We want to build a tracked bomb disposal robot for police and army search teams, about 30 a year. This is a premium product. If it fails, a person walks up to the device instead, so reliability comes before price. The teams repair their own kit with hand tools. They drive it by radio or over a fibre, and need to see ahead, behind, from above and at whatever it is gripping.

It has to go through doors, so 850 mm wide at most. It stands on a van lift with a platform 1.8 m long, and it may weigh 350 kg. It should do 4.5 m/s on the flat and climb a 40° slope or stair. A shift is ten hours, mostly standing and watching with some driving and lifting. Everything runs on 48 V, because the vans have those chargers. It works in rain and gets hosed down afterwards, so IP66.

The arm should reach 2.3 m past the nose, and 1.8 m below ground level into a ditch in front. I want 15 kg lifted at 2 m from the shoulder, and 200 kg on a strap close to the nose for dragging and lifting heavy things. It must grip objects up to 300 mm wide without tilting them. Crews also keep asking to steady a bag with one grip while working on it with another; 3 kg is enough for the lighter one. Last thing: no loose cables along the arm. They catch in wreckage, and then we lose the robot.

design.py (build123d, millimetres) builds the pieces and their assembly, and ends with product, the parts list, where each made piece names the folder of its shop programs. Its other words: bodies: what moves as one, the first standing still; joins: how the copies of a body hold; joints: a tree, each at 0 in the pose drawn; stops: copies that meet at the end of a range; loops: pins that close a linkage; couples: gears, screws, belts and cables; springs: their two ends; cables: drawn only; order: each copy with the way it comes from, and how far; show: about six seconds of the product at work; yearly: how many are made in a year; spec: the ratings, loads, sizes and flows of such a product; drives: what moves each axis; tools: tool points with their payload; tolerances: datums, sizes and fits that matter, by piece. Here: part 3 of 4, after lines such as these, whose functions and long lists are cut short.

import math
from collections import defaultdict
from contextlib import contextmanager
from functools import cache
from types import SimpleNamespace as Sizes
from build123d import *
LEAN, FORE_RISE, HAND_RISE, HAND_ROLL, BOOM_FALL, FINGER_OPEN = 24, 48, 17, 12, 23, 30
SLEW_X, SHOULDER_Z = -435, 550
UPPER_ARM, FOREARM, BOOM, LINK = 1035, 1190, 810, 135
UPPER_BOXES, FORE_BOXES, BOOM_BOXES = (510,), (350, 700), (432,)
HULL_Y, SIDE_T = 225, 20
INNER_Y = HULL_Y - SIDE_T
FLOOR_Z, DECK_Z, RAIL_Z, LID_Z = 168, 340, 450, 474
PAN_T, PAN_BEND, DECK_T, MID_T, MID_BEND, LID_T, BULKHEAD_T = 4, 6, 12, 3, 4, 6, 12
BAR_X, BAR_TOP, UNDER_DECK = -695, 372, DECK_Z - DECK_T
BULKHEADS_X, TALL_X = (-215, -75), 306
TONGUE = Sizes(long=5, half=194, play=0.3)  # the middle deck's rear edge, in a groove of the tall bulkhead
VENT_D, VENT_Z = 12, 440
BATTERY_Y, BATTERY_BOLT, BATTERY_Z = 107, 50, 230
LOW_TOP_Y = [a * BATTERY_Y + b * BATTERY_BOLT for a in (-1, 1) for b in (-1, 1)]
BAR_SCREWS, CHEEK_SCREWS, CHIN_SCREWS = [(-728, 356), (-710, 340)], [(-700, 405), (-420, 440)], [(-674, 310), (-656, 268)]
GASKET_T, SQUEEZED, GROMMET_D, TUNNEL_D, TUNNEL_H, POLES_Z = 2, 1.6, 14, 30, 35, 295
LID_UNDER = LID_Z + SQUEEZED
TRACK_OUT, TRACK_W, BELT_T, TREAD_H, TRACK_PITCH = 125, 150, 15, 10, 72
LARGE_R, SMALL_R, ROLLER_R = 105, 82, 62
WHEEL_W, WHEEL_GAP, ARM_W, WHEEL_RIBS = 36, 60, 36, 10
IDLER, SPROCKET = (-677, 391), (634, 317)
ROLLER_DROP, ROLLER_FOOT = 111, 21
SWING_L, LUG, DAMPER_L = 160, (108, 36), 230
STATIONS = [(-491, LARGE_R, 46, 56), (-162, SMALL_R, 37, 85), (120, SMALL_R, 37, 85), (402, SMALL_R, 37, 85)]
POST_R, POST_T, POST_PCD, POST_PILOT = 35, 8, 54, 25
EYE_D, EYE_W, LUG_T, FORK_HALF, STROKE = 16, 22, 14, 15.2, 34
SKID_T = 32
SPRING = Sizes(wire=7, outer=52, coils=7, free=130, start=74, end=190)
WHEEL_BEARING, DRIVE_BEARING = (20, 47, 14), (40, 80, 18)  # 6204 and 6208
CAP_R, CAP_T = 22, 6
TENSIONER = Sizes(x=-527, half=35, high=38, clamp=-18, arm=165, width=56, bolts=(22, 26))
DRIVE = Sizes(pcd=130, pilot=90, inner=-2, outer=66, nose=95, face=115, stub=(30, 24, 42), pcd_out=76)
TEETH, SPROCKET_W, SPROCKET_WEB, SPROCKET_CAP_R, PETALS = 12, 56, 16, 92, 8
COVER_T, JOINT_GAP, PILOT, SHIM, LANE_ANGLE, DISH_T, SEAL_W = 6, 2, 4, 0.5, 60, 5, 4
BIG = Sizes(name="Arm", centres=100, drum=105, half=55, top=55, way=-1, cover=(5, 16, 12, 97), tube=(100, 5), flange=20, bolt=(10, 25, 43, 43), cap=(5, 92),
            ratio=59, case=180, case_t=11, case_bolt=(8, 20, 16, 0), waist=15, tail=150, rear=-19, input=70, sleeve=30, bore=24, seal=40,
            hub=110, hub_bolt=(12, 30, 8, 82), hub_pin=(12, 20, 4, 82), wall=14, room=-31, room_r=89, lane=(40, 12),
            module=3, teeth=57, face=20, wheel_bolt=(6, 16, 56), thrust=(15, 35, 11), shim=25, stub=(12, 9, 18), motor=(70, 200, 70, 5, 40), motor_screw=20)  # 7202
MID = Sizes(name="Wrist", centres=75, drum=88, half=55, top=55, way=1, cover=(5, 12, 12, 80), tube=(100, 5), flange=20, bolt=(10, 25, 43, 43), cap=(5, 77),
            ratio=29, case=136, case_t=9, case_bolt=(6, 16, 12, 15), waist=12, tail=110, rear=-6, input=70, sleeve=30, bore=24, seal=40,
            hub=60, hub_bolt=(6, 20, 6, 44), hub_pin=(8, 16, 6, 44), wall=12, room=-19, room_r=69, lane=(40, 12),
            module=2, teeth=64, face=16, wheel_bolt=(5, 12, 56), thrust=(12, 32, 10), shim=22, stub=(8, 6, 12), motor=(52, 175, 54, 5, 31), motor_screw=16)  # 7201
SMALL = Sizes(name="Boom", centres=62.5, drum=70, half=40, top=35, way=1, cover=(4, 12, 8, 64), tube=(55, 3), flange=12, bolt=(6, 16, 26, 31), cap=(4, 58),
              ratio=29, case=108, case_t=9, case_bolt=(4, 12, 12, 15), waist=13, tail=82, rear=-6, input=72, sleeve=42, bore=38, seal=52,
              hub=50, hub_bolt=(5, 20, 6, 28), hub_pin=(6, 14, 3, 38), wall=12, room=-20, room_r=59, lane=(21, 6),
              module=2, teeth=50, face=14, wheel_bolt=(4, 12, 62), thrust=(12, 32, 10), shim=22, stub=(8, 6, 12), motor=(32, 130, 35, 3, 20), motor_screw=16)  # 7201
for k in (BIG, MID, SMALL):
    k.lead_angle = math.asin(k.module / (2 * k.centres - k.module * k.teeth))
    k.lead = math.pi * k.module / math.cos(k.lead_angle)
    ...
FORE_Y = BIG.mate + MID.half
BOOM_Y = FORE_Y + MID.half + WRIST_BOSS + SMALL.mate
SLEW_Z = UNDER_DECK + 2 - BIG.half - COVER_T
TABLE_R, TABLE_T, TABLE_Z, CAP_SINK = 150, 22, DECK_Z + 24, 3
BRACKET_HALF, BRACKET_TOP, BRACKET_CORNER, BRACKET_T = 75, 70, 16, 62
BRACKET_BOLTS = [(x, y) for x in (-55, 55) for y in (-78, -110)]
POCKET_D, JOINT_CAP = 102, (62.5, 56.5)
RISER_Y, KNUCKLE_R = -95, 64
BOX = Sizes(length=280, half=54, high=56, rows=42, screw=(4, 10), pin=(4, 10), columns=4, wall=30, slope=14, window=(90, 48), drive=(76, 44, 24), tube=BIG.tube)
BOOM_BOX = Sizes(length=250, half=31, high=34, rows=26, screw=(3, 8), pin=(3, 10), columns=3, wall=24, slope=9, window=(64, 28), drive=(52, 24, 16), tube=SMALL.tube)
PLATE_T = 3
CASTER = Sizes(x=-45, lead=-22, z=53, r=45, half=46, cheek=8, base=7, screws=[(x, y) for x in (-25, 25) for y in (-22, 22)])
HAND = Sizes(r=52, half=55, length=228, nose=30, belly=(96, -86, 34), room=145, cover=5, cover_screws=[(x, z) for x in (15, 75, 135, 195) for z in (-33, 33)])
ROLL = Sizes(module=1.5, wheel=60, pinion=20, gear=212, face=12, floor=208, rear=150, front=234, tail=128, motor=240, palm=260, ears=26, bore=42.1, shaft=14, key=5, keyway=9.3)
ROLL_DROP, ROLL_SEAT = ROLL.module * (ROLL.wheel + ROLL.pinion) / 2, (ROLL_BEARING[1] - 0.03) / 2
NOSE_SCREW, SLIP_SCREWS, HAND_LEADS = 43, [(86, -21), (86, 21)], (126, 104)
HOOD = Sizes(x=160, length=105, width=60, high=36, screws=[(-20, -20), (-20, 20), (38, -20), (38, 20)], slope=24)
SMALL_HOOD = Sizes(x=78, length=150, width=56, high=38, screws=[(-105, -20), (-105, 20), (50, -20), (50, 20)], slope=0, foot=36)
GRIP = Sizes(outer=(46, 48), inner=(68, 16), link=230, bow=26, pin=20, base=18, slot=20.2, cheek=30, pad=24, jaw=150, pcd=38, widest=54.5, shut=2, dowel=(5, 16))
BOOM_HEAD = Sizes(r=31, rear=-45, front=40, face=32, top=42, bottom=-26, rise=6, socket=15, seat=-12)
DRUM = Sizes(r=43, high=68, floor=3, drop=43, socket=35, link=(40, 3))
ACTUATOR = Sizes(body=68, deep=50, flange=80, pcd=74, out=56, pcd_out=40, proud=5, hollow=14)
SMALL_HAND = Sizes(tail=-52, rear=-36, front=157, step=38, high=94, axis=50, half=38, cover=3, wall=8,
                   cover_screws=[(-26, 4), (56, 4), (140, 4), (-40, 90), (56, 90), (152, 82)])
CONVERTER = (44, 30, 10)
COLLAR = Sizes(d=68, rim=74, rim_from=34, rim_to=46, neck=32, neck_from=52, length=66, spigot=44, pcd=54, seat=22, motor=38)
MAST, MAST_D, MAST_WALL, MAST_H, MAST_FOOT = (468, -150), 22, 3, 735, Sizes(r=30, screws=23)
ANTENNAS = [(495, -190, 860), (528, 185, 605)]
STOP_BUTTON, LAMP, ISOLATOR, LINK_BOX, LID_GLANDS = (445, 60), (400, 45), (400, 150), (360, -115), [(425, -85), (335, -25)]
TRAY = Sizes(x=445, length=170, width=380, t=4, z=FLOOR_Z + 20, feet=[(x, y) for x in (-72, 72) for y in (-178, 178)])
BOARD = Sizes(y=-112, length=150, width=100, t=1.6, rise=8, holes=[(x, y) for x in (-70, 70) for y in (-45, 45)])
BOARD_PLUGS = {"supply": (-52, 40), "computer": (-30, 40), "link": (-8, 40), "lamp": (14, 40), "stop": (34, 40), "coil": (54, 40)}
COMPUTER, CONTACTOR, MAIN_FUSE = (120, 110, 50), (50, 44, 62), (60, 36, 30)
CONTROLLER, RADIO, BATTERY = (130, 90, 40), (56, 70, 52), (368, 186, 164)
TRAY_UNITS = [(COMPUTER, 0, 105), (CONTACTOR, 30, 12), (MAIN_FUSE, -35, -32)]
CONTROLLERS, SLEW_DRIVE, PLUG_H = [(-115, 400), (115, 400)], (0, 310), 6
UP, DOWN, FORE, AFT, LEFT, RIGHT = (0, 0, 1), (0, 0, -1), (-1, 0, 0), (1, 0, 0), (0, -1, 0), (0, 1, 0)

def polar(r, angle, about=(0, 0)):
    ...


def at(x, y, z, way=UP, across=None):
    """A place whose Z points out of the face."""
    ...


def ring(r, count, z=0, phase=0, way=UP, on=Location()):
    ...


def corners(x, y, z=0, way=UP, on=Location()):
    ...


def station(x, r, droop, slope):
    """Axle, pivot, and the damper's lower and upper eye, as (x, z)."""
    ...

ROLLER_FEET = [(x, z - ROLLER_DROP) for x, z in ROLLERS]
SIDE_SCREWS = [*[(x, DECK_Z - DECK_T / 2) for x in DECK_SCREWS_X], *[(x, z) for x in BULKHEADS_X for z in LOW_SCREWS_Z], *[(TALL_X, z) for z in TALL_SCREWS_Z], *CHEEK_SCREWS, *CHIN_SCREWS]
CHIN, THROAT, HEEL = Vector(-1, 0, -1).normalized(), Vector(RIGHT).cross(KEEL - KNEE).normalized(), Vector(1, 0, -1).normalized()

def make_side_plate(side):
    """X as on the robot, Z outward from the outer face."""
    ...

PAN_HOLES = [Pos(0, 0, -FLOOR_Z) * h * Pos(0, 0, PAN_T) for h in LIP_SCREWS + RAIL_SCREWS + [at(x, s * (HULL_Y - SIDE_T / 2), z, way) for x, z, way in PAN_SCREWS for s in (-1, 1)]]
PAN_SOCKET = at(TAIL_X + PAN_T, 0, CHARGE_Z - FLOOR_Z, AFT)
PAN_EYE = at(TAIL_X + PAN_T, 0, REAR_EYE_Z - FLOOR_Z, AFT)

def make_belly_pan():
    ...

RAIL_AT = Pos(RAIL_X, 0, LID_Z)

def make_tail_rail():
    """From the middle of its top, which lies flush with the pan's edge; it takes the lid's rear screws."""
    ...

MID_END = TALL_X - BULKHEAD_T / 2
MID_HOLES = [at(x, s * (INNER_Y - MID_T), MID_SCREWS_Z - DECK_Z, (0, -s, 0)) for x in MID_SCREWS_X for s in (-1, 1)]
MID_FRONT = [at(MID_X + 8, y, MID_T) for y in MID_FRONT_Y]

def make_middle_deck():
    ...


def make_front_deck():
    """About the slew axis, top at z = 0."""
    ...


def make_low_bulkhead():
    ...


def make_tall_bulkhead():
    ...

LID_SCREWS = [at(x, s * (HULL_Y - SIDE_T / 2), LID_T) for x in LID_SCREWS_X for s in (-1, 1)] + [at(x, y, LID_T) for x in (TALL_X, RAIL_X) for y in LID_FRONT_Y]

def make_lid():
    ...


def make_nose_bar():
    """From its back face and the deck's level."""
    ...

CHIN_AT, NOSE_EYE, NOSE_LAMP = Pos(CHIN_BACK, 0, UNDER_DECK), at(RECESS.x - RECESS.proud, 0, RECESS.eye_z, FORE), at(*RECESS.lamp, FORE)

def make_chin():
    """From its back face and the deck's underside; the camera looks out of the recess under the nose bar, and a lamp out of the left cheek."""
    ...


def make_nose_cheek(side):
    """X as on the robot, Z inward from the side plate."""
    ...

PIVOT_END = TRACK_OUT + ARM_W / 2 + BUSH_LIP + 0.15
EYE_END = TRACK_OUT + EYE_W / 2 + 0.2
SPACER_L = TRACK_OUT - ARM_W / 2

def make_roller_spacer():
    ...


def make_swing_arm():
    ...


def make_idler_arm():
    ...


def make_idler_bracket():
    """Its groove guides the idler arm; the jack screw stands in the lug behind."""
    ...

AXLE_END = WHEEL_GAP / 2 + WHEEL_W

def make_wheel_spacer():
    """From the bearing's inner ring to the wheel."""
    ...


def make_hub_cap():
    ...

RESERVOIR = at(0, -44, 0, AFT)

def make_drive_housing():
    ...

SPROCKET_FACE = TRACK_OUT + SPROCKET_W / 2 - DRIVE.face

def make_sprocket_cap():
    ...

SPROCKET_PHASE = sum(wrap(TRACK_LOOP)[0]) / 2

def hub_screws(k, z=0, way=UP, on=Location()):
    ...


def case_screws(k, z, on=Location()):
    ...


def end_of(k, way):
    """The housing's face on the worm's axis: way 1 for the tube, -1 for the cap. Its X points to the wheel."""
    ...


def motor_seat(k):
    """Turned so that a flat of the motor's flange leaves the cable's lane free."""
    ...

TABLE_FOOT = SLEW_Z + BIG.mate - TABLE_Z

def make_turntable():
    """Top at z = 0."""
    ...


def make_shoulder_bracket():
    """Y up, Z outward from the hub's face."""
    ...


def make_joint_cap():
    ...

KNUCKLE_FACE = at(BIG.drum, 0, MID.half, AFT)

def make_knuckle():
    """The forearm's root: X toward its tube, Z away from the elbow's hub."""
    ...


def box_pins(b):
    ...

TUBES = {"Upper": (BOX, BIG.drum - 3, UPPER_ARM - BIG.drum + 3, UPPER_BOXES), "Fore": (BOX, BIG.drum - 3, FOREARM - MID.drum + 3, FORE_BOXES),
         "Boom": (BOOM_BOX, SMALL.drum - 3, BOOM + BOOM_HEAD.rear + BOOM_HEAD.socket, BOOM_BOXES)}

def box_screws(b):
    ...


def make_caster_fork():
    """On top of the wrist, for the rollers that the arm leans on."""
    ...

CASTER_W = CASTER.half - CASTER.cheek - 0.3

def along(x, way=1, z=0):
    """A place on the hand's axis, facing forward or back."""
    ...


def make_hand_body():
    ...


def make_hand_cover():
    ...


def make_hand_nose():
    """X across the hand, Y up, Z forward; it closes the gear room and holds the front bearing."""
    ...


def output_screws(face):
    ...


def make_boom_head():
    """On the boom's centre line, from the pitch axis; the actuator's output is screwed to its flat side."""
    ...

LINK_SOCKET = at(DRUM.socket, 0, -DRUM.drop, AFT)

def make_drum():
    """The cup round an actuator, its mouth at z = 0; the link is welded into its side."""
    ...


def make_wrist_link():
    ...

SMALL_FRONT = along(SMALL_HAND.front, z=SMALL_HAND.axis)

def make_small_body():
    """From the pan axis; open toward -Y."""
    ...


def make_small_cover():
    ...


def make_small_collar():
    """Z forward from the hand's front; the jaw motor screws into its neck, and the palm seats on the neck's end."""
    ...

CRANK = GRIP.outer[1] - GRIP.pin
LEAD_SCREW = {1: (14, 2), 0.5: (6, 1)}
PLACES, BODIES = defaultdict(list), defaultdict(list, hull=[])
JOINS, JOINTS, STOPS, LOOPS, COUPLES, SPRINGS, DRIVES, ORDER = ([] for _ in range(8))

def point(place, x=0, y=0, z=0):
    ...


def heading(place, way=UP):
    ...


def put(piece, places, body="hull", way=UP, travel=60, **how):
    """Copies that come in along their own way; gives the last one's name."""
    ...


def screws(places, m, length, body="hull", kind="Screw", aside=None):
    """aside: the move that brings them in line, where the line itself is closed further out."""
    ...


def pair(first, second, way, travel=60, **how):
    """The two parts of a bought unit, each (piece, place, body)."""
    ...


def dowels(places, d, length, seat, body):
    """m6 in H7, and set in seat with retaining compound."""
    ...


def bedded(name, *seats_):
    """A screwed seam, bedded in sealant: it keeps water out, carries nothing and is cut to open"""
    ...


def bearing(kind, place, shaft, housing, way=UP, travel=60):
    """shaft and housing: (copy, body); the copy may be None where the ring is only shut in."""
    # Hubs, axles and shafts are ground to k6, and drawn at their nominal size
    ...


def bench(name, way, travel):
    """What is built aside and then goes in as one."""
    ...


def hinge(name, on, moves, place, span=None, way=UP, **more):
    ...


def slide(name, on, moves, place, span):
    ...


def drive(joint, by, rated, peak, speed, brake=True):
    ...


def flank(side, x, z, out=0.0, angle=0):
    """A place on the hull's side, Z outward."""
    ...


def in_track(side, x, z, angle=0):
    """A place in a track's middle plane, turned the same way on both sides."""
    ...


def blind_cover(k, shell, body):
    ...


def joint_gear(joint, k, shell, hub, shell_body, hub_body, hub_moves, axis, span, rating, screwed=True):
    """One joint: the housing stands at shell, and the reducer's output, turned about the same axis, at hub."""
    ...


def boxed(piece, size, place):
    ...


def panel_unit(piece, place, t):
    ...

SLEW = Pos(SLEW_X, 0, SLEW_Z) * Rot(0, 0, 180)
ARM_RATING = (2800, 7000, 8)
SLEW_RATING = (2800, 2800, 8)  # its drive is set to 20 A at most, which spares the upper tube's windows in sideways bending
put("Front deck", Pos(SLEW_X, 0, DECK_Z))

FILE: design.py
with bench("slew gear", DOWN, 60):
    joint_gear("slew", BIG, SLEW, Pos(SLEW_X, 0, SLEW_Z), "hull", "turret", True, UP, [-205, 205], SLEW_RATING, screwed=False)
screws(case_screws(BIG, 0, Pos(SLEW_X, 0, DECK_Z)), BIG.case_bolt[0], 35, kind="Sunk screw")
across_hull = lambda x: at(x, 0, FLOOR_Z, AFT, RIGHT)
put("Low bulkhead", across_hull(BULKHEADS_X[0]), travel=170)
screws([at(BULKHEADS_X[0], y, DECK_Z) for y in LOW_TOP_Y], 6, 25, kind="Sunk screw")
for side, hand in ((-1, "left"), (1, "right")):
    put(f"Side plate {hand}", flank(side, 0, 0))
    if side < 0:
        put("Low bulkhead", across_hull(BULKHEADS_X[1]), travel=60)
        put("Tall bulkhead", across_hull(TALL_X))
        put("Chin", CHIN_AT, way=FORE, travel=140)
    put(f"Nose cheek {hand}", at(0, side * INNER_Y, 0, (0, -side, 0)))
    screws([flank(side, x, z, -7) for x, z in SIDE_SCREWS], 6, 25)
put("Nose bar", Pos(BAR_X, 0, DECK_Z), way=FORE, travel=80)
screws([flank(side, x, z, -7) for side in (-1, 1) for x, z in BAR_SCREWS], 6, 60)
on_bulkhead = lambda y, z: at(TALL_X + BULKHEAD_T / 2, y, z, AFT)
for i, x in enumerate(BULKHEADS_X, 1):
    JOINS.append([put("Large grommet", at(x - BULKHEAD_T / 2, 0, FLOOR_Z + TUNNEL_H, AFT), way=DOWN, travel=20), f"Low bulkhead-{i}", "press"])
for y, z in ((0, FLOOR_Z + TUNNEL_H), (-BATTERY_Y, POLES_Z), (BATTERY_Y, POLES_Z)):
    JOINS.append([put("Large grommet", on_bulkhead(y, z) * Rot(180, 0, 0), way=DOWN, travel=20), "Tall bulkhead-1", "press"])
for spot in CONTROLLERS:
    boxed("Track controller", CONTROLLER, on_bulkhead(*spot))
boxed("Slew drive", BOX.drive, on_bulkhead(*SLEW_DRIVE))
bedded(put("Vent", at(MID_END, 0, VENT_Z, FORE), travel=20), "Tall bulkhead-1")
for side, hand in ((-1, "left"), (1, "right")):
    axis, body = flank(side, *SPROCKET), f"{hand} sprocket"
    turned = flank(side, *SPROCKET, 0, SPROCKET_PHASE)
    motor = pair(("Track motor", axis * Pos(0, 0, -SIDE_T), "hull"), ("Track motor output", turned * Pos(0, 0, 6 - SIDE_T), body), None, path=[[0, -8 * side, 0], [0, 0, 260]])
    with bench(f"{hand} final drive", heading(axis), 70):
        housing = put("Drive housing", axis)
        outer = bearing("6208", axis * Pos(0, 0, DRIVE.outer), (None, body), (housing, "hull"), UP, 50)
        JOINS.append([put("Lip seal 50x80", axis * Pos(0, 0, DRIVE.outer + DRIVE_BEARING[2] + 2), travel=30), housing, "press"])
        JOINS.append([outer[0], shaft := put("Drive shaft", turned, body, travel=160), "press"])
        bearing("6208", axis * Pos(0, 0, DRIVE.inner), (shaft, body), (housing, "hull"), DOWN, 75)
        JOINS.append([put("Circlip", turned * Pos(0, 0, DRIVE.inner - 1.8), body, DOWN, 55), shaft, "snap"])
    screws(ring(DRIVE.pcd / 2, 8, 12, 22.5, on=axis), 8, 45)
    bedded(f"Side plate {hand}-1", housing, "Front deck-1", "Tall bulkhead-1", "Belly pan-1", "Middle deck-1", "Chin-1", f"Nose cheek {hand}-1")
    bedded(f"Nose cheek {hand}-1", "Nose bar-1", "Front deck-1", "Chin-1")
    face = turned * Pos(0, 0, DRIVE.face)
    put("Sprocket", face, body, travel=40)
    screws(ring(DRIVE.pcd_out / 2, 6, SPROCKET_WEB, on=face), 10, 30, body)
    put("Sprocket cap", face * Pos(0, 0, SPROCKET_FACE), body, travel=20)
    screws(ring(SPROCKET_CAP_R - 9, PETALS, SPROCKET_FACE + 12, on=face), 5, 20, body)
    hinge(f"{hand} track", "hull", body, at(*point(axis), LEFT))
    drive(f"{hand} track", motor, 78, 235, 2100)  # 6.9 N m x 12 x 0.94 at 4200 rpm
BELLY = Pos(0, 0, FLOOR_Z)
put("Belly pan", BELLY, way=HEEL, travel=60)
bedded(put("Tail rail", RAIL_AT, travel=30), "Belly pan-1", "Side plate left-1", "Side plate right-1")
screws([BELLY * h for h in PAN_HOLES], 5, 12, kind="Button screw")
for piece, place, wall in (("Hull camera", NOSE_EYE, "Chin-1"), ("Head lamp", NOSE_LAMP, "Chin-1"), ("Hull camera", BELLY * PAN_EYE, "Belly pan-1")):
    bedded(put(piece, place, travel=100), wall)
panel_unit("Charge socket", BELLY * PAN_SOCKET, PAN_T)
bedded("Chin-1", "Nose bar-1", "Belly pan-1", "Front deck-1")
bedded("Front deck-1", "Arm reducer-1", "Nose bar-1", "Middle deck-1")
bedded("Middle deck-1", "Tall bulkhead-1")


# ---- running gear
def twin_wheels(name, piece, place, arm, carrier):
    """The caps squeeze wheels, spacers and inner rings by 0.1 a side before they seat on the axle, and all turn as one."""
    axle = put("Axle", place, name, travel=100)
    ends = [place, place * Rot(180, 0, 0)]
    for end in ends:
        bearing("6204", end * Pos(0, 0, ARM_W / 2 - WHEEL_BEARING[2]), (axle, name), (arm, carrier), travel=75)
    for end in ends:
        put("Wheel spacer", end * Pos(0, 0, ARM_W / 2), name)
        wheel = put(piece, end * Pos(0, 0, WHEEL_GAP / 2), name)
        put("Hub cap", end * Pos(0, 0, AXLE_END), name, travel=15)
        screws(end * Pos(0, 0, AXLE_END + CAP_T), 8, 20, name, "Sunk screw")
    hinge(name, carrier, name, at(*point(place), LEFT))
    return wheel


def bump_angle(pivot, lower, top):
    """The swing that takes up the damper's stroke."""
    a, b = math.dist(pivot, lower), math.dist(pivot, top)
    opening = lambda length: math.degrees(math.acos((a * a + b * b - length ** 2) / (2 * a * b)))
    return round(opening(DAMPER_L) - opening(DAMPER_L - STROKE), 2)


for side, hand in ((-1, "left"), (1, "right")):
    t, bracket = TENSIONER, flank(side, TENSIONER.x, IDLER[1])
    bedded(put("Idler bracket", bracket, travel=20), f"Side plate {hand}-1")
    screws(corners(*t.bolts, -SIDE_T, DOWN, bracket), 8, 35, aside=(0, 0, 200))
    put("Nut M10", bracket * at(t.half, 0, TRACK_OUT, AFT), travel=15)
    screws(bracket * at(IDLER[0] + t.arm - t.x + 40, 0, TRACK_OUT, AFT), 10, 40)
    for i, (x, z) in enumerate(ROLLER_FEET, 1):
        put("Roller spacer", foot := flank(side, x, z), travel=20)
        with bench(f"{hand} roller {i}", heading(foot), 110):
            arm = put("Roller arm", place := flank(side, x, z, TRACK_OUT, 90))
            twin_wheels(f"{hand} roller {i}", "Roller", place * Pos(ROLLER_DROP, 0), arm, "hull")
        screws(ring(POST_PCD / 2, 6, SPACER_L + ROLLER_FOOT, 30, on=foot), 6, 140)
    for i, (x, r, droop, slope) in enumerate(STATIONS, 1):
        axle, pivot, lower, top = station(x, r, droop, slope)
        swing, tube, piston = (f"{hand} {part} {i}" for part in ("swing arm", "damper", "damper rod"))
        post = put("Pivot post", foot := flank(side, *pivot), travel=20)
        screws(ring(POST_PCD / 2, 4, POST_T, 45, on=foot), 6, 20)
        if i == 1:
            put("Skid disc", foot, travel=150)
            JOINS.append([put("Circlip", foot * Pos(0, 0, SKID_T + 0.35), travel=120), post, "snap"])
        put("Damper post", head := flank(side, *top), travel=20)
        screws(ring(POST_PCD / 2, 6, POST_T, 30, on=head), 6, 20)
        place, strut = in_track(side, *pivot, -droop), in_track(side, *top, slope + 180)
        with bench(swing, heading(foot), 150):
            arm = put("Swing arm", place, swing)
            for end in (place, place * Rot(180, 0, 0)):
                JOINS.append([put("Bush", end * Pos(0, 0, ARM_W / 2), swing, travel=25), arm, "press"])
            with bench(tube, heading(strut, FORE), 50):
                damper = pair(("Damper body", strut, tube), ("Damper rod", strut, piston), None)
                put("Damper knob", strut * RESERVOIR, tube, DOWN, 15)
                coil = put("Coil spring", strut * at(SPRING.start, 0, 0, AFT), tube, travel=130)
                put("Damper fork", strut * at(SPRING.end, 0, 0, AFT, UP), piston, travel=20)
            put("Damper pin", strut * Pos(DAMPER_L, 0, FORK_HALF), piston, travel=40)
            twin_wheels(f"{hand} road wheel {i}", "Large wheel" if r == LARGE_R else "Small wheel", in_track(side, *axle, 9 * i), arm, swing)
        put("Hub cap", foot * Pos(0, 0, PIVOT_END), travel=15)
        screws(foot * Pos(0, 0, PIVOT_END + CAP_T), 8, 20, kind="Sunk screw")
        put("Large washer", head * Pos(0, 0, EYE_END), travel=15)
        screws(head * Pos(0, 0, EYE_END + 2), 8, 12, kind="Button screw")
        hinge(swing, "hull", swing, place, [0, bump := bump_angle(pivot, lower, top)])
        hinge(tube, "hull", tube, strut)
        slide(piston, tube, piston, strut * Pos(140, 0), [-STROKE, 0])
        LOOPS.append({"between": [piston, swing], "at": point(strut, DAMPER_L), "axis": heading(strut)})
        STOPS.extend({"joint": swing, "at": end, "between": damper} for end in (0, bump))
        SPRINGS.append({"copy": coil, "from": [tube, point(strut, SPRING.start)], "to": [piston, point(strut, SPRING.end)]})
    with bench(f"{hand} idler", heading(bracket), 150):
        arm = put("Idler arm", place := flank(side, *IDLER, TRACK_OUT))
        idler = twin_wheels(f"{hand} idler", "Large wheel", place, arm, "hull")
    put("Washer M12", bracket * Pos(t.clamp, 0, SPACER_L + ARM_W), travel=15)
    screws(bracket * Pos(t.clamp, 0, SPACER_L + ARM_W + 2.5), 12, 55)
    # The track is endless: it slides on from the side while the outer wheels are off, and runs round with its lugs in the sprocket's notches
    belt = put("Track", in_track(side, 0, 0), in_place="wound")
    COUPLES.append({"follows": f"{hand} idler", "drive": f"{hand} track", "between": [idler, f"Sprocket-{1 if side < 0 else 2}"], "belt": belt})

# ---- electrics and covers
TRAY_TOP = Pos(TRAY.x, 0, TRAY.z + TRAY.t)
put("Rubber mount", [Pos(TRAY.x + x, y, FLOOR_Z) for x, y in TRAY.feet], travel=20)
put("Tray", TRAY_TOP * Pos(0, 0, -TRAY.t), travel=320)
screws([TRAY_TOP * Pos(x, y) for x, y in TRAY.feet], 4, 10)
put("Battery", [Pos(MID_END, s * BATTERY_Y, FLOOR_Z) for s in (-1, 1)], travel=320)
screws([at(BULKHEADS_X[1], y, FLOOR_Z + BATTERY[2]) for y in LOW_TOP_Y], 6, 16)
screws([at(TALL_X + BULKHEAD_T / 2, y, BATTERY_Z, AFT) for y in LOW_TOP_Y], 6, 20, aside=(0, 0, 300))
for piece, (size, x, y) in zip(("Computer", "Contactor", "Main fuse"), TRAY_UNITS):
    boxed(piece, size, TRAY_TOP * Pos(x, y))
BOARD_AT = TRAY_TOP * Pos(0, BOARD.y, BOARD.rise)
put("Standoff", [BOARD_AT * Pos(x, y, -BOARD.rise) for x, y in BOARD.holes], travel=20)
put("Power board", BOARD_AT)
screws([BOARD_AT * Pos(x, y, BOARD.t) for x, y in BOARD.holes], 3, 6)
put("Middle deck", Pos(0, 0, DECK_Z), path=[[-TONGUE.long - 10, 0, 0], [0, 0, 150]])
screws([Pos(0, 0, DECK_Z) * h for h in MID_HOLES + MID_FRONT], 5, 12, kind="Button screw")
put("Lid gasket", Pos(0, 0, LID_Z), travel=20)
on_lid = lambda spot: Pos(spot[0], spot[1], LID_UNDER + LID_T)
with bench("lid", UP, 60):
    lid = put("Lid", Pos(0, 0, LID_UNDER))
    JOINS.append([put("Grommet", Pos(*MAST, LID_UNDER), way=DOWN, travel=15), lid, "press"])
    for piece, spot in (("Stop button", STOP_BUTTON), ("Lamp", LAMP), ("Isolator", ISOLATOR)):
        panel_unit(piece, on_lid(spot), LID_T)
screws([Pos(0, 0, LID_UNDER) * h for h in LID_SCREWS], 5, 16, kind="Sunk screw")
bedded(boxed("Link box", RADIO, on_lid(LINK_BOX)), lid)
for piece, spot in (("Long antenna", ANTENNAS[0]), ("Short antenna", ANTENNAS[1]), *[("Gland", g) for g in LID_GLANDS]):
    bedded(put(piece, on_lid(spot), travel=50), lid)
MAST_AT = on_lid(MAST) * Pos(0, 0, SQUEEZED)
put("Mast gasket", on_lid(MAST), travel=20)

put("Mast foot", MAST_AT)
screws(ring(MAST_FOOT.screws, 4, 5, 45, on=MAST_AT), 4, 12)
bedded(mast := put("Mast", MAST_AT * Pos(0, 0, 3)), "Mast foot-1")
screws(MAST_AT * at(MAST_D / 2 + 6, 0, 15, AFT), 5, 6, kind="Set screw")
put("Mast sleeve", MAST_AT * Pos(0, 0, 24), travel=MAST_H)
put("Mast collar", MAST_AT * Pos(0, 0, 88), travel=MAST_H)
screws(MAST_AT * at(MAST_D / 2 + 6, 0, 104, AFT), 5, 6, kind="Set screw")
MAST_TOP = MAST_AT * Pos(0, 0, 3 + MAST_H)
JOINS.append([mast_head := put("Mast head", MAST_TOP), mast, "glue"])
for s in (-1, 1):
    JOINS.append([put("Camera", MAST_TOP * at(39 * s, 0, 20, (s, 0, 0)), travel=40), mast_head, "glue"])

# ---- arm
TURRET = Pos(SLEW_X, 0, TABLE_Z)
UPPER = Pos(SLEW_X, 0, SHOULDER_Z) * Rot(0, LEAN, 0)
FOREARM_AT = Pos(0, FORE_Y, 0) * Pos(*point(UPPER, z=UPPER_ARM)) * Rot(0, FORE_RISE, 0)
WRIST_X, _, WRIST_Z = point(FOREARM_AT, -FOREARM, 0, -MID.centres)
HAND_AT = Pos(WRIST_X, 0, WRIST_Z) * Rot(0, HAND_RISE, 0) * Rot(0, 0, 180)
BOOM_AT = Pos(WRIST_X, BOOM_Y, WRIST_Z) * Rot(0, BOOM_FALL, 0)
BRACKET = at(SLEW_X, -BIG.mate, SHOULDER_Z, LEFT)
SHOULDER, ELBOW = UPPER * at(0, 0, 0, LEFT, DOWN), UPPER * at(0, 0, UPPER_ARM, RIGHT, UP)
KNUCKLE_AT = FOREARM_AT * at(0, -MID.half, 0, RIGHT, FORE)
WRIST, SWING = FOREARM_AT * at(-FOREARM, 0, -MID.centres, LEFT), BOOM_AT * at(0, 0, 0, LEFT)
LINES = {"Upper": UPPER * at(BIG.centres, 0, 0, AFT, UP), "Fore": FOREARM_AT * Rot(0, 0, 180), "Boom": BOOM_AT * Pos(0, 0, SMALL.centres)}
HEAD_AT = LINES["Boom"] * Pos(BOOM, 0)
PITCH_AT = HEAD_AT * at(0, BOOM_HEAD.face - 1 + ACTUATOR.proud, BOOM_HEAD.rise, LEFT, FORE)
PAN_AT = HEAD_AT * Pos(-LINK, BOOM_HEAD.face - 1 + ACTUATOR.proud + DRUM.drop, BOOM_HEAD.rise + DRUM.drop)
SMALL_AT = PAN_AT * Pos(0, 0, ACTUATOR.proud - 1)


def bolt_to_hub(link, floor, depth, body):
    """The screws in a pocket's floor, and the cap over it."""
    screws(hub_screws(BIG, on=floor), *BIG.hub_bolt[:2], body)
    bedded(put("Joint cap", mouth := floor * Pos(0, 0, depth), body, travel=15), link)
    screws(ring(JOINT_CAP[1], 6, 6, on=mouth), 4, 12, body, "Sunk screw")


def flange_screws(k, face, body):
    m, length, a, b = k.bolt
    places = corners(a, b, k.flange - m - 0.5, on=face)
    for s, row in ((-1, places[:2]), (1, places[2:])):
        screws(row, m, length, body, aside=heading(face, (s * 80, 0, 0)))


def weldment(name, k, faces, body, travel):
    """A tube with its flanges, TIG-welded from their outer sides; it slides over the first face's motor."""
    # Upper arm and forearm: bevel and 5 mm fillet in 4643, dressed clear of the screw heads, then solution-treated and aged to T6. The boom is used as welded.
    with bench(f"{name.lower()} tube", heading(faces[0]), travel):
        tube = put(f"{name} tube", LINES[name], body)
        for face in faces:
            JOINS.append([put("Boom flange" if k is SMALL else "Tube flange", face, body, DOWN, 40), tube, "weld"])
        if k is SMALL:
            JOINS.append([put("Boom head", HEAD_AT, body, AFT, 30), tube, "weld"])
    flange_screws(k, faces[0], body)


def boxes(name, body):
    b, *_, spots = TUBES[name]
    kind, (m, length) = "Box" if b is BOX else "Boom box", b.screw
    for x in spots:
        middle = LINES[name] * Pos(x, 0)
        saddles = []
        for half in (middle, middle * Rot(180, 0, 0)):
            saddles.append(put(f"{kind} saddle", half, body, travel=70))
            screws([half * Pos(dx, 0, b.high) for dx in box_pins(b)], *b.pin, body, "Sunk screw")
        bedded(f"{name} tube-1", *saddles)
        bedded(*saddles)
        for s in (-1, 1):
            face = middle * at(0, s * b.half, 0, (0, s, 0))
            with bench(f"{name.lower()} box {x} side {s}", heading(face), 40):
                plate = put(f"{kind} plate", face, body)
                unit = "Small servo drive" if b is BOOM_BOX else "Camera switch" if (name, x, s) == ("Fore", spots[0], -1) else "Servo drive"
                JOINS.append([put(unit, face, body, DOWN, 20), plate, "glue"])
            bedded(plate, *saddles)
            screws([face * Pos(*c, PLATE_T) for c in box_screws(b)], m, length, body, "Button screw")


def gripper(name, f, base, body, motor):
    """A crosshead on the lead screw swings both fingers; links keep the jaws parallel."""
    g, joint, (_, lead) = GRIP, f"{name.lower()} jaws", LEAD_SCREW[f]
    put(f"{name} palm", base, body, AFT, 90 * f)
    screws(ring(f * g.pcd / 2, 4, phase=45, on=base * along(f * (g.base - 6.5))), int(6 * f), int(20 * f), body)
    middle = base * Pos(f * g.outer[0], 0)
    with bench(f"{joint} crosshead", heading(base, AFT), 70 * f):
        nut = put(f"{name} crosshead", middle, joint)
        for s in (-1, 1):
            JOINS.append([put(f"{name} crank pin", middle * Pos(0, s * f * g.pin, -20 * f), joint, travel=50 * f), nut, "press"])
    shut, wide = (round(f * CRANK * math.tan(math.radians(a - FINGER_OPEN)), 2) for a in (g.shut, g.widest))
    slide(joint, body, joint, middle, [shut, wide])
    hinge(f"{joint} screw", body, f"{joint} screw", middle, way=AFT)
    COUPLES.append({"follows": f"{joint} screw", "drive": joint, "ratio": -360 / lead, "between": [motor[1], nut]})
    # Main: 0.24 N m x 66 x 0.75 on a lead of 2, which gives 600 N at each jaw; small: 0.027 N m x 53 x 0.7 at 7000 rpm on a lead of 1. Both screws lock themselves.
    drive(joint, motor, *{1: (10000, 15000, 1.5), 0.5: (1500, 2500, 2)}[f], brake=False)
    for i, half in enumerate((base, base * Rot(180, 0, 0)), 1):
        finger, jaw = f"{name.lower()} finger {i}", f"{name.lower()} jaw {i}"
        root, link_root = (half * Pos(f * x, f * y) * Rot(0, 0, FINGER_OPEN) for x, y in (g.outer, g.inner))
        tip = link_root * Pos(f * g.link, 0) * Rot(0, 0, -FINGER_OPEN)
        put(f"{name} finger", root, finger, (*polar(1, 90 - FINGER_OPEN), 0), 70 * f)
        put(f"{name} finger pin", root * Pos(0, 0, f * g.cheek), body, travel=70 * f)
        with bench(jaw, heading(half, AFT), 50 * f):
            plate = put(f"{name} jaw", tip, jaw)
            JOINS.append([put(f"{name} pad", tip * at(84 * f, f * (4 - g.pad), 0, LEFT), jaw, travel=15), plate, "glue"])
        put(f"{name} finger pin", root * Pos(f * g.link, 0, f * g.cheek), jaw, travel=70 * f)
        hinge(finger, body, finger, root)
        hinge(jaw, finger, jaw, root * Pos(f * g.link, 0))
        LOOPS.append({"between": [finger, joint], "type": "slot", "at": point(half, f * g.outer[0], f * g.pin), "axis": heading(half), "along": heading(half, RIGHT)})
        for s, level in ((1, "upper"), (-1, "lower")):
            link = f"{name.lower()} {level} link {i}"
            put(f"{name} link", link_root * Pos(0, 0, f * (36 * s - 5.8)), link, (0, 0, s), 20)
            for pin, carrier in ((link_root, body), (tip, jaw)):
                put(f"{name} link pin", pin * at(0, 0, s * f * (g.cheek + 12), (0, 0, s)), carrier, travel=30 * f)
            hinge(link, body, link, link_root * Pos(0, 0, 36 * s * f))
            LOOPS.append({"between": [link, jaw], "at": point(tip, z=36 * s * f), "axis": heading(tip)})


def hood(piece, h, top, body):
    name = put(piece, place := top * Pos(h.x, 0), body)
    screws([place * Pos(*c, 8) for c in h.screws], 3, 12, body)
    JOINS.append([put("Camera", place * at(h.length / 2, 0, h.high / 2, AFT), body, travel=40), name, "glue"])
    return name, place


with bench("turret", UP, 30):
    put("Turntable", TURRET, "turret")
    put("Shoulder bracket", BRACKET, "turret", RIGHT, 30)
    screws([TURRET * at(x, y, 13 - TABLE_T, DOWN) for x, y in BRACKET_BOLTS], 12, 30, "turret")
bedded("Shoulder bracket-1", "Turntable-1")
bolt_to_hub("Turntable-1", TURRET * Pos(0, 0, TABLE_FOOT + BIG.wall), -TABLE_FOOT - BIG.wall - CAP_SINK, "turret")

with bench("shoulder gear", RIGHT, 30):
    joint_gear("shoulder", BIG, SHOULDER, BRACKET * Pos(0, 0, -BIG.mate), "upper arm", "turret", False, RIGHT, [-144 - LEAN, 85 - LEAN], ARM_RATING)
    blind_cover(BIG, SHOULDER, "upper arm")
bolt_to_hub("Shoulder bracket-1", BRACKET * Pos(0, 0, BIG.wall), BRACKET_T - BIG.wall, "turret")
weldment("Upper", BIG, [SHOULDER * end_of(BIG, 1), ELBOW * end_of(BIG, 1)], "upper arm", 280)
BEND = 90 + LEAN - FORE_RISE
with bench("elbow gear", heading(UPPER), 280):
    joint_gear("elbow", BIG, ELBOW, KNUCKLE_AT * Pos(0, 0, -BIG.mate), "upper arm", "forearm", True, RIGHT, [BEND - 160, BEND + 110], ARM_RATING)
    blind_cover(BIG, ELBOW, "upper arm")
flange_screws(BIG, ELBOW * end_of(BIG, 1), "upper arm")
boxes("Upper", "upper arm")

put("Knuckle", KNUCKLE_AT, "forearm", travel=30)
bolt_to_hub("Knuckle-1", KNUCKLE_AT * Pos(0, 0, BIG.wall), 2 * MID.half - BIG.wall, "forearm")
weldment("Fore", BIG, [KNUCKLE_AT * KNUCKLE_FACE, WRIST * end_of(MID, 1)], "forearm", 30)
DROOP = FORE_RISE - HAND_RISE
with bench("wrist gear", heading(FOREARM_AT, FORE), 230):
    # 0.85 N m x 64 x 0.6 x 29 x 0.85 at 4500 rpm is 800 N m, and the reducer bears 700 at that speed
    joint_gear("wrist", MID, WRIST, HAND_AT * at(0, -FORE_Y, 0, RIGHT), "forearm", "hand", True, RIGHT, [DROOP - 120, DROOP + 95], (700, 1500, 14.5))
    blind_cover(MID, WRIST, "forearm")
flange_screws(MID, WRIST * end_of(MID, 1), "forearm")
for i, seat in enumerate(("Arm gear housing-2", "Arm gear housing-3", "Knuckle-1", "Wrist gear housing-1"), 1):
    bedded(f"Tube flange-{i}", seat)
boxes("Fore", "forearm")
FORK = FOREARM_AT * Pos(CASTER.x - FOREARM, 0, MID.top)
put("Caster fork", FORK, "forearm", travel=20)
screws([FORK * Pos(x, y, CASTER.base) for x, y in CASTER.screws], 6, 16, "forearm", "Sunk screw")
for s, name in ((-1, "left caster"), (1, "right caster")):
    put("Caster", place := FORK * at(CASTER.lead, 0.1 * s, CASTER.z, (0, s, 0), UP), name, AFT, 100)
    hinge(name, "forearm", name, place * Pos(0, 0, CASTER_W / 2))
put("Caster pin", FORK * at(CASTER.lead, CASTER.half, CASTER.z, RIGHT), "forearm", travel=100)

# ---- hand
put("Hand body", HAND_AT, "hand", RIGHT, 30)
screws(hub_screws(MID, on=HAND_AT * at(0, MID.wall - HAND.half, 0, RIGHT)), *MID.hub_bolt[:2], "hand")
ROLLED = HAND_AT * Rot(HAND_ROLL, 0, 0)
SPINDLE, BELLY_AXIS = ROLLED * along(0), HAND_AT * along(ROLL.floor, z=-ROLL_DROP)
PINION = BELLY_AXIS * Rot(0, 0, (180 - HAND_ROLL * ROLL.wheel) / ROLL.pinion)
roll_motor = pair(("Roll motor", BELLY_AXIS, "hand"), ("Roll motor shaft", PINION, "roll pinion"), heading(SPINDLE), 135)
screws([BELLY_AXIS * Pos(s * ROLL.ears, 0, 3) for s in (-1, 1)], 4, 10, "hand")
pinion = put("Pinion", PINION * Pos(0, 0, ROLL.gear - ROLL.floor), "roll pinion", travel=30)
JOINS.append([put("Small circlip", PINION * Pos(0, 0, ROLL.gear - ROLL.floor + ROLL.face + 0.15), "roll pinion", travel=15), roll_motor[1], "snap"])
with bench("spindle", heading(SPINDLE), 120):
    spindle = put("Spindle", SPINDLE, "gripper")
    jaw_motor = pair(("Main jaw motor", SPINDLE * Pos(0, 0, ROLL.motor), "gripper"), ("Main lead screw", SPINDLE * Pos(0, 0, ROLL.motor), "main jaws screw"), heading(SPINDLE, DOWN), 230)
    bearing("71910", SPINDLE * Pos(0, 0, ROLL.rear), (spindle, "gripper"), ("Hand body-1", "hand"), DOWN)
    dowels(ring(GRIP.pcd / 2, 2, ROLL.palm + PILOT - GRIP.dowel[1] / 2, on=SPINDLE), *GRIP.dowel, spindle, "gripper")
    put("Shim 50x62", SPINDLE * Pos(0, 0, ROLL.front - SHIM), "gripper", travel=125)
    bearing("71910", SPINDLE * Pos(0, 0, ROLL.front), (spindle, "gripper"), ("Hand nose-1", "hand"), UP, 125)
NOSE = HAND_AT * along(HAND.length)
with bench("hand nose", heading(SPINDLE), 130):
    nose = put("Hand nose", NOSE, "hand")
    JOINS.append([put("Lip seal 50x62", SPINDLE * Pos(0, 0, ROLL.front + 13), "hand", DOWN, 35), nose, "press"])
screws(corners(NOSE_SCREW, NOSE_SCREW, HAND.nose - 10, on=NOSE), 5, 30, "hand")
slip = pair(("Slip ring stator", HAND_AT, "hand"), ("Slip ring rotor", HAND_AT, "gripper"), None, path=[heading(HAND_AT, (-40, 0, 0)), heading(HAND_AT, (0, 110, 0))])
JOINS.append([slip[1], spindle, "glue"])
screws([HAND_AT * at(x, 15 - HAND.half, z, RIGHT) for x, z in SLIP_SCREWS], 4, 10, "hand")
put("Hand cover", HAND_AT * at(0, HAND.half, 0, RIGHT), "hand", travel=15)
screws([HAND_AT * at(x, HAND.half + HAND.cover, z, RIGHT) for x, z in HAND.cover_screws], 4, 12, "hand", "Sunk screw")
hood("Camera hood", HOOD, HAND_AT * Pos(0, 0, HAND.r), "hand")
bedded("Hand body-1", nose, "Hand cover-1", "Camera hood-1")
hinge("roll", "hand", "gripper", SPINDLE * Pos(0, 0, ROLL.front))
hinge("roll pinion", "hand", "roll pinion", BELLY_AXIS)
COUPLES.append({"follows": "roll pinion", "drive": "roll", "ratio": -ROLL.wheel / ROLL.pinion, "between": [pinion, spindle]})
drive("roll", roll_motor, 78, 150, 51)  # 0.24 N m x 156 x 0.72 x 3 x 0.97 at 4000 rpm
PALM = ROLLED * Pos(ROLL.palm, 0)
gripper("Main", 1, PALM, "gripper", jaw_motor)

# ---- second arm
BOOM_HUB = WRIST * Pos(0, 0, FORE_Y - BOOM_Y)
with bench("swing gear", RIGHT, 30):
    # 0.19 N m x 50 x 0.55 x 29 x 0.85 at 4000 rpm
    joint_gear("swing", SMALL, SWING, BOOM_HUB, "boom", "forearm", False, RIGHT, [FORE_RISE - BOOM_FALL - 200, FORE_RISE - BOOM_FALL], (125, 250, 16.5))
screws(hub_screws(SMALL, SMALL.mate + PILOT - SMALL.wall, DOWN, BOOM_HUB), *SMALL.hub_bolt[:2], "forearm")
blind_cover(SMALL, SWING, "boom")
weldment("Boom", SMALL, [SWING * end_of(SMALL, 1)], "boom", 170)
boxes("Boom", "boom")
with bench("wrist link", heading(PITCH_AT, DOWN), 20):
    link = put("Wrist link", PITCH_AT * LINK_SOCKET, "link")
    for place in (PITCH_AT, PAN_AT):
        JOINS.append([put("Wrist drum", place, "link", FORE, 20), link, "weld"])
    for i, (joint, place, carried) in enumerate((("pitch", PITCH_AT, "boom"), ("pan", PAN_AT, "small hand")), 1):
        actuator = pair(("Wrist actuator", place, "link"), ("Wrist actuator output", place, carried), heading(place), 60)
        screws(ring(ACTUATOR.pcd / 2, 6, -3, 30, on=place), 3, 8, "link")
        bedded(actuator[0], f"Wrist drum-{i}")
        drive(joint, actuator, 30, 54, 60)  # 0.42 N m x 100 x 0.72 at 1000 rpm; the peak is the gear's
screws(output_screws(HEAD_AT * at(0, BOOM_HEAD.seat, BOOM_HEAD.rise, LEFT)), 5, 50, "boom")
put("Small body", SMALL_AT, "small hand", travel=20)
screws(output_screws(SMALL_AT * Pos(0, 0, SMALL_HAND.wall)), 5, 16, "small hand")
CONVERTER_AT = SMALL_AT * Pos(64, 0, SMALL_HAND.wall)
JOINS.append([put("Camera converter", CONVERTER_AT, "small hand", LEFT, 70), "Small body-1", "glue"])
COLLAR_AT = SMALL_AT * SMALL_FRONT
SMALL_MOTOR = COLLAR_AT * Pos(0, 0, COLLAR.motor)
with bench("small collar", heading(COLLAR_AT), 50):
    collar = put("Small collar", COLLAR_AT, "small hand")
    small_motor = pair(("Small jaw motor", SMALL_MOTOR, "small hand"), ("Small lead screw", SMALL_MOTOR, "small jaws screw"), heading(COLLAR_AT, DOWN), 120)
screws(ring(COLLAR.pcd / 2, 4, COLLAR.seat, 45, on=COLLAR_AT), 4, 30, "small hand")
SMALL_SIDE = SMALL_AT * at(0, SMALL_HAND.cover - SMALL_HAND.half, 0, LEFT)
put("Small cover", SMALL_SIDE, "small hand", travel=15)
screws([SMALL_SIDE * Pos(x, z, SMALL_HAND.cover) for x, z in SMALL_HAND.cover_screws], 3, 8, "small hand", "Sunk screw")
small_hood, SMALL_HOOD_AT = hood("Small hood", SMALL_HOOD, SMALL_AT * Pos(0, 0, SMALL_HAND.high), "small hand")
bedded("Boom flange-1", "Boom gear housing-1")
bedded("Boom head-1", "Wrist actuator output-1")
bedded("Small body-1", "Small cover-1", small_hood, collar, "Wrist actuator output-2")
for output, link in (("Arm reducer output-1", "Turntable-1"), ("Arm reducer output-2", "Shoulder bracket-1"), ("Arm reducer output-3", "Knuckle-1"),
                     ("Wrist reducer output-1", "Hand body-1"), ("Boom reducer output-1", "Wrist blind cover-1")):
    bedded(link, output)
    JOINS.extend([[pin, link, "glue"] for pin, seat, _ in JOINS if seat == output and pin.startswith("Dowel")])
hinge("pitch", "boom", "link", PITCH_AT, [-15, 180], DOWN)
hinge("pan", "link", "small hand", PAN_AT, [-180, 180])
SMALL_PALM = SMALL_AT * Pos(SMALL_HAND.front + COLLAR.length - PILOT / 2, 0, SMALL_HAND.axis)
gripper("Small", 0.5, SMALL_PALM, "small hand", small_motor)


# ---------------------------------------------------------------- cables

CABLES = []
RED_WIRE, BLACK_WIRE, GREY_WIRE = "red rubber", "black rubber", "grey rubber"


def fixed(body, place, *points):
    return [(body, Vector(point(place, *p))) for p in points]


def in_hull(*points):
    return fixed("hull", Location(), *points)


def cable(d, *legs, finish=BLACK_WIRE):
    """Straight from point to point, with a bend of four diameters at each corner."""
    way = [p for leg in legs for p in leg]
    runs = [b - a for (_, a), (_, b) in zip(way, way[1:])]
    halves = [0, *[math.tan(math.radians(u.get_angle(v)) / 2) for u, v in zip(runs, runs[1:])], 0]
    radii = [0, *[min(4 * d, *[runs[j].length / (halves[j] + halves[j + 1]) - 0.1 for j in (i - 1, i)]) for i in range(1, len(runs))], 0]
    through = []
    for i, run in enumerate(runs):
        along_ = run.normalized()
        for j, s in ((i, 1), (i + 1, -1)):
            spot = way[j][1] + along_ * s * radii[j] * halves[j]
            if not through or math.dist(through[-1][1], spot) > 1:
                through.append([way[j][0], [round(v, 2) for v in spot], [round(v, 4) for v in along_]])
    CABLES.append({"d": d, "finish": finish, "through": through})


def plug(piece, size, i, rise, n=0):
    """One of the five plugs of a boxed unit, and the way straight off it."""
    return fixed("hull", PLACES[piece][n], *[(i * size[0] / 5.5, 0, size[2] + PLUG_H + h) for h in (0, rise)])


def board_plug(name, rise):
    return fixed("hull", BOARD_AT, *[(*BOARD_PLUGS[name], BOARD.t + h) for h in (0, rise)])


def under_lid(spot, drop, shift=0, below=36):
    return in_hull(*[(spot[0], spot[1] + shift, LID_UNDER + LID_T - below - h) for h in (0, drop)])


def tunnel(y, z, end):
    """Forward between the batteries, through the bulkheads' holes."""
    return in_hull((TALL_X + 45, y, FLOOR_Z + TUNNEL_H + z), (end, y, FLOOR_Z + TUNNEL_H + z))


def lane(k, shell, body, a=0.0, b=0.0):
    """From the tube, past the motor and down into the room under the blind cover; a and b set it beside its neighbours."""
    (y, z), wide, low = k.lane_at, k.lane[1], (k.room - k.half) / 2 - 3
    return fixed(body, shell * Pos(0, b, a), (k.way * (k.drum + k.motor[1] + 8), y, z), (k.way * 1.2 * wide, y, z), (-k.way * 1.3 * wide, y - wide / 8, low - 0.7 * a))


def to_hub(k, shell, body, a=0.0, b=0.0):
    low = (k.room - k.half) / 2 - 3 + 0.3 * a
    return lane(k, shell, body, a, b) + fixed(body, shell * Pos(a, b), (-k.way * 0.6 * k.room_r, 0.45 * k.room_r, low), (0, 0, low))


def encoder_plug(k, shell, body):
    return fixed(body, shell, *[(-k.way * x, -k.code_ring / 2 - 8, k.room - 2) for x in (30, 13)])


def to_encoder(k, shell, body, a, b):
    low, r = (k.room - k.half) / 2 - 3, k.room_r - 8
    return lane(k, shell, body, a, b) + fixed(body, shell, *[(*polar(r, 90 + k.way * turn), low) for turn in (50, 85, 120)]) + encoder_plug(k, shell, body)


def slack(place, body, angle, z):
    """Two and a half loose turns under a big reducer, which open and close with the joint; the cable leaves through its sleeve."""
    low = 5 - BIG.half
    turns = [(*polar(76 - 1.2 * i, angle - 45 * i), low + (z - low) * max(1 - i / 4, 0)) for i in range(20)]
    return fixed(body, place, *turns, (*polar(46, angle - 905), low), (0, 0, low), (0, 0, 20))


def trunk(shell, body):
    return lane(BIG, shell, body, 0.9, -1.5) + slack(shell, body, 45, -50)


def box_plug(link, body, i, side, end, z=0):
    """A plug of the drive on one side of a box, at its near (-1) or far (1) end."""
    b, *_, spots = TUBES[link]
    x, y = spots[i] + end * (b.drive[0] / 2 - 2), side * (b.half - b.drive[2] + 3)
    return fixed(body, LINES[link], (x, y, z), (x + end * 14, 0.85 * y, z))


def motor_end(k, shell, body):
    return fixed(body, shell * motor_seat(k), (0, 0, k.motor[1]), (0, 0, k.motor[1] + 20))


def back(leg):
    return leg[::-1]


# Rails
#   48 V battery: two 50 Ah packs, each with its own protection, in parallel -> isolator -> 175 A fuse -> contactor; 25 mm2 cores.
#   Return: each pack's negative to its track controller, the two linked; slew drive, trunk, power board and charge socket return there. The hull carries none.
#   Charging: the socket in the tail -> 30 A fuse -> isolator.
#   48 V tracks: contactor -> two controllers, 70 A each and 200 A peak -> motor, brake and encoder of each track.
#   48 V arm: contactor -> 30 A fuse (two big axes at their rating) -> slew drive, and the 8 mm trunk (2 x 2.5 mm2 PTFE, CAN, Ethernet) through the hollow reducers to the drives in the boxes.
#   12 V, 2 x 3 A: the power board, fed ahead of the contactor by a 10 A fuse -> computer (hull and mast cameras, head lamp), link box (both antennas), lamp, and stop button -> contactor's coil.
# A lead to a unit holds all its cores, both poles included, and is tied down behind its plug
# Drivers; each feeds its motor and brake by one lead, and reads the joint's encoder by another
#   slew: Slew drive.  shoulder, elbow: the upper arm's box.  wrist, roll: the forearm's far box.  main jaws (through the slip ring), hand cameras: its near box.
#   swing, small jaws: the boom's box, which also feeds the small camera's converter and passes its Ethernet pair on to the switch in the forearm's near box.  pitch, pan: in their actuators, on one bus.  The stop button drops the contactor, and with it every drive; the brakes close by spring.
for n, side in enumerate((-1, 1)):
    pole = lambda dy: in_hull((MID_END, side * BATTERY_Y + dy, POLES_Z), (400 + 2 * dy, side * BATTERY_Y + dy, POLES_Z))
    cable(9, pole(5), back(under_lid(ISOLATOR, 70, 5 * side)), finish=RED_WIRE)
    cable(9, pole(-5), back(plug("Track controller", CONTROLLER, -1, 50, n)))
    cable(9, plug("Contactor", CONTACTOR, 1 + n, 110), back(plug("Track controller", CONTROLLER, 0, 75, n)), finish=RED_WIRE)
    cable(12, plug("Track controller", CONTROLLER, 2 * -side, 90, n), in_hull((480, side * 80, 325), (SPROCKET[0] - 100, side * 80, 325)))
    cable(4, plug("Computer", COMPUTER, -2 + n, 90), back(plug("Track controller", CONTROLLER, 1, 30, n)), finish=GREY_WIRE)
cable(9, under_lid(ISOLATOR, 110), back(plug("Main fuse", MAIN_FUSE, -2, 90)), finish=RED_WIRE)
cable(9, plug("Main fuse", MAIN_FUSE, 2, 75), back(plug("Contactor", CONTACTOR, -2, 43)), finish=RED_WIRE)
cable(9, plug("Track controller", CONTROLLER, -1, 105), back(plug("Track controller", CONTROLLER, -1, 105, 1)))
cable(7, plug("Contactor", CONTACTOR, -1, 35), back(plug("Main fuse", MAIN_FUSE, 1, 67)), finish=RED_WIRE)
charge = lambda dy: fixed("hull", BELLY * PAN_SOCKET, (dy, 0, -36), (dy, 0, -50)) + in_hull((660, dy, 400), (560, dy, 400))
cable(5, charge(-4), back(plug("Main fuse", MAIN_FUSE, -2, 130)), finish=RED_WIRE)
cable(5, charge(4), back(plug("Track controller", CONTROLLER, -1, 120, 1)))
cable(4, plug("Track controller", CONTROLLER, -2, 50), back(board_plug("supply", 110)))
cable(7, plug("Main fuse", MAIN_FUSE, 0, 83), back(plug("Slew drive", BOX.drive, -2, 35)), finish=RED_WIRE)
cable(7, plug("Track controller", CONTROLLER, -2, 35), in_hull((393, -100, 340)), back(plug("Slew drive", BOX.drive, -1, 50)))
cable(4, plug("Main fuse", MAIN_FUSE, -1, 30), back(board_plug("supply", 56)), finish=RED_WIRE)
cable(4, board_plug("computer", 85), back(plug("Computer", COMPUTER, 0, 39)))
cable(3, board_plug("coil", 80), back(plug("Contactor", CONTACTOR, 0, 22)))
cable(3, board_plug("stop", 150), back(under_lid(STOP_BUTTON, 40)))
cable(3, board_plug("lamp", 165), back(under_lid(LAMP, 30)))
for i, (gland, inside) in enumerate(zip(LID_GLANDS, (board_plug("link", 140), plug("Computer", COMPUTER, 1, 170)))):
    cable(6, inside, in_hull((*gland, LID_Z - 14 - 45 * (1 - i)), (*gland, LID_Z + 100 + 20 * i)), back(plug("Link box", RADIO, 2 - 3 * i, 36 + 20 * i)))
for spot, shift in zip(ANTENNAS, (-4, 4)):
    cable(3, under_lid(LINK_BOX, 42, shift, below=0), back(under_lid(spot, 30, below=12)), finish=GREY_WIRE)
for s in (-1, 1):
    cable(3, plug("Computer", COMPUTER, 2, 150), fixed("hull", MAST_AT, (2 * s, 0, -60), (2 * s, 0, MAST_H + 12), (11 * s, 0, MAST_H + 23)), finish=GREY_WIRE)
cable(3, plug("Computer", COMPUTER, 1, 183), fixed("hull", BELLY * PAN_EYE, (0, 0, -70), (0, 0, -28)), finish=GREY_WIRE)
cable(3, plug("Computer", COMPUTER, -2, 25), in_hull((352, 60, 262)), tunnel(7, -5, -260), in_hull((-330, 75, 190), (-520, 75, 190), (-590, 10, 280)),
      fixed("hull", NOSE_EYE, (0, 0, -70), (0, 0, -28)), finish=GREY_WIRE)
cable(3, fixed("hull", NOSE_EYE, (-4, 0, -28), (-4, 0, -55)), fixed("hull", NOSE_LAMP, (0, 0, -74), (0, 0, -28)), finish=GREY_WIRE)
cable(7, plug("Slew drive", BOX.drive, 0, 30), tunnel(-3, 7, -130), in_hull((-170, -20, 232), (-165, -30, SLEW_Z), (-160, BIG.motor[0] / 2 - 4 - BIG.centres, SLEW_Z)))
cable(3, plug("Slew drive", BOX.drive, 2, 20), tunnel(7, 3, -280), fixed("hull", SLEW, (-60, -58, -68), (-60, -58, -36)),
      fixed("hull", SLEW, *[(x, -BIG.code_ring / 2 - 8, BIG.room - 2) for x in (-30, -13)]), finish=GREY_WIRE)

cable(8, plug("Slew drive", BOX.drive, 1, 40), tunnel(-3, -4, SLEW_X + 120), slack(SLEW, "hull", 135, -66), fixed("turret", TURRET, (0, 0, -11.5), (0, RISER_Y - 4, -11.5), (0, RISER_Y - 4, SHOULDER_Z - TABLE_Z)),
      back(trunk(SHOULDER, "upper arm")), back(box_plug("Upper", "upper arm", 0, 1, -1)))
cable(8, box_plug("Upper", "upper arm", 0, -1, 1), trunk(ELBOW, "upper arm"), fixed("forearm", LINES["Fore"], (0, 0, 0), (200, 0, 0)), back(box_plug("Fore", "forearm", 0, 1, -1)))
for link, body, i, d in (("Upper", "upper arm", 0, 6), ("Fore", "forearm", 0, 6), ("Fore", "forearm", 1, 6), ("Boom", "boom", 0, 3)):
    cable(d, box_plug(link, body, i, 1, -1, d), back(box_plug(link, body, i, -1, -1, d)), finish=RED_WIRE)
cable(8, box_plug("Fore", "forearm", 0, 1, 1), back(box_plug("Fore", "forearm", 1, 1, -1)))
for k, shell, body, link, i, side, end, beside in ((BIG, SHOULDER, "upper arm", "Upper", 0, 1, -1, (-2.1, 3.7)), (BIG, ELBOW, "upper arm", "Upper", 0, -1, 1, (-2.1, 3.7)),
                                                   (MID, WRIST, "forearm", "Fore", 1, 1, 1, polar(3.3, 0)), (SMALL, SWING, "boom", "Boom", 0, 1, -1, (0.9, 1.6))):
    cable(4 if k is SMALL else 7, box_plug(link, body, i, side, end, -k.lane[1] * 0.75), back(motor_end(k, shell, body)))
    cable(2 if k is SMALL else 2.5, box_plug(link, body, i, side, end, k.lane[1] * 0.75), to_encoder(k, shell, body, *beside), finish=GREY_WIRE)
(roll_x, camera_x), slot = HAND_LEADS[::-1], lambda i: polar(3.3, 72 * i)
past_box = lambda z: fixed("forearm", LINES["Fore"], (FORE_BOXES[1] + 60, 0, z))
cable(3.5, box_plug("Fore", "forearm", 1, -1, 1), to_hub(MID, WRIST, "forearm", *slot(1)),
      fixed("hand", HAND_AT, (0, 14, -4), (roll_x - 25, 20, -18), (roll_x - 1, 16, -24), (roll_x - 2, 3, -44), (roll_x - 2, 0, 8 - ROLL_DROP), (ROLL.floor - 102, 0, -ROLL_DROP)))
cable(3.5, box_plug("Fore", "forearm", 0, 1, 1, 9), past_box(20), to_hub(MID, WRIST, "forearm", *slot(2)), fixed("hand", HAND_AT, (0, 0, 0), (88, 0, 0)))
cable(2, fixed("gripper", ROLLED, (ROLL.tail + 5, 0, 10), (ROLL.motor - 105, 0, 10)))
cable(3, box_plug("Fore", "forearm", 0, -1, 1), past_box(-20), to_hub(MID, WRIST, "forearm", *slot(3)),
      fixed("hand", HAND_AT, (0, 6, 4), (100, 0, 22), (camera_x, 0, 28), (camera_x, 0, HAND.r + HOOD.high / 2 - 3), (HOOD.x + HOOD.length / 2 - 28, 0, HAND.r + HOOD.high / 2)), finish=GREY_WIRE)
cable(3.5, box_plug("Fore", "forearm", 1, -1, 1, 9), lane(MID, WRIST, "forearm", *slot(4)), fixed("forearm", WRIST, (-40, 30, -42), (0, 0, -42)),
      back(to_hub(SMALL, SWING, "boom", -0.5, -1)), back(box_plug("Boom", "boom", 0, 1, -1, -4)))
to_pitch = lambda y: fixed("boom", HEAD_AT, (-130, 0, BOOM_HEAD.rise + y), (0, 0, BOOM_HEAD.rise + y))
under = lambda place, y: fixed("link", place, (0, y, -57), (30, y, -55.5), (45, y, -54))
to_hand = lambda y: to_pitch(y) + under(PITCH_AT, -y) + back(under(PAN_AT, y))
cable(3, box_plug("Boom", "boom", 0, 1, 1), to_pitch(0), fixed("link", PITCH_AT, (0, 0, -60), (-22, 0, -60), (-22, 0, -ACTUATOR.deep)))
cable(3, *[fixed("link", place, (ACTUATOR.body / 2, 0, -DRUM.drop)) for place in (PITCH_AT, PAN_AT)])
cable(2.5, box_plug("Boom", "boom", 0, -1, 1), to_hand(-3), fixed("small hand", SMALL_AT, (0, -3, SMALL_HAND.axis)), fixed("small hand", SMALL_MOTOR, (0, 0, -70)))
converter_plug = lambda x, y, rise: fixed("small hand", CONVERTER_AT, (x, y, CONVERTER[2]), (x, y, rise))
in_hood = lambda x, z: fixed("small hand", SMALL_HOOD_AT, (x, 0, z))

cable(2.5, box_plug("Boom", "boom", 0, -1, 1, 5), to_hand(3), fixed("small hand", SMALL_AT, (0, 3, 36)), back(converter_plug(-16, 3, 28)), finish=GREY_WIRE)
cable(2.5, converter_plug(8, 5, 70), in_hood(-6, SMALL_HOOD.high / 2), in_hood(SMALL_HOOD.length / 2 - 28, SMALL_HOOD.high / 2), finish=GREY_WIRE)


def placed(piece, shape):
    return [place * shape for place in PLACES[piece]]


if __name__ == "__main__":
    assembly = Compound(children=[
        *placed("Side plate left", make_side_plate(-1)),  # Side plate left
        *placed("Nose cheek left", make_nose_cheek(-1)),  # Nose cheek left
        *placed("Side plate right", make_side_plate(1)),  # Side plate right
        *placed("Nose cheek right", make_nose_cheek(1)),  # Nose cheek right
        *placed("Front deck", make_front_deck()),  # Front deck
        *placed("Low bulkhead", make_low_bulkhead()),  # Low bulkhead
        *placed("Tall bulkhead", make_tall_bulkhead()),  # Tall bulkhead
        *placed("Lid", make_lid()),  # Lid
        *placed("Tail rail", make_tail_rail()),  # Tail rail
        *placed("Nose bar", make_nose_bar()),  # Nose bar
        *placed("Chin", make_chin()),  # Chin
        *placed("Swing arm", make_swing_arm()),  # Swing arm
        *placed("Idler arm", make_idler_arm()),  # Idler arm
        *placed("Idler bracket", make_idler_bracket()),  # Idler bracket
        *placed("Hub cap", make_hub_cap()),  # Hub cap
        *placed("Drive housing", make_drive_housing()),  # Drive housing
        *placed("Sprocket cap", make_sprocket_cap()),  # Sprocket cap
        *placed("Turntable", make_turntable()),  # Turntable
        *placed("Shoulder bracket", make_shoulder_bracket()),  # Shoulder bracket
        *placed("Joint cap", make_joint_cap()),  # Joint cap
        *placed("Knuckle", make_knuckle()),  # Knuckle
        *placed("Caster fork", make_caster_fork()),  # Caster fork
        *placed("Hand body", make_hand_body()),  # Hand body
        *placed("Hand nose", make_hand_nose()),  # Hand nose
        *placed("Boom head", make_boom_head()),  # Boom head
        *placed("Wrist drum", make_drum()),  # Wrist drum
        *placed("Wrist link", make_wrist_link()),  # Wrist link
        *placed("Small body", make_small_body()),  # Small body
        *placed("Small cover", make_small_cover()),  # Small cover
        *placed("Small collar", make_small_collar()),  # Small collar
        *placed("Roller spacer", make_roller_spacer()),  # Roller spacer
        *placed("Wheel spacer", make_wheel_spacer()),  # Wheel spacer
        *placed("Hand cover", make_hand_cover()),  # Hand cover
        *placed("Belly pan", make_belly_pan()),  # Belly pan
        *placed("Middle deck", make_middle_deck()),  # Middle deck
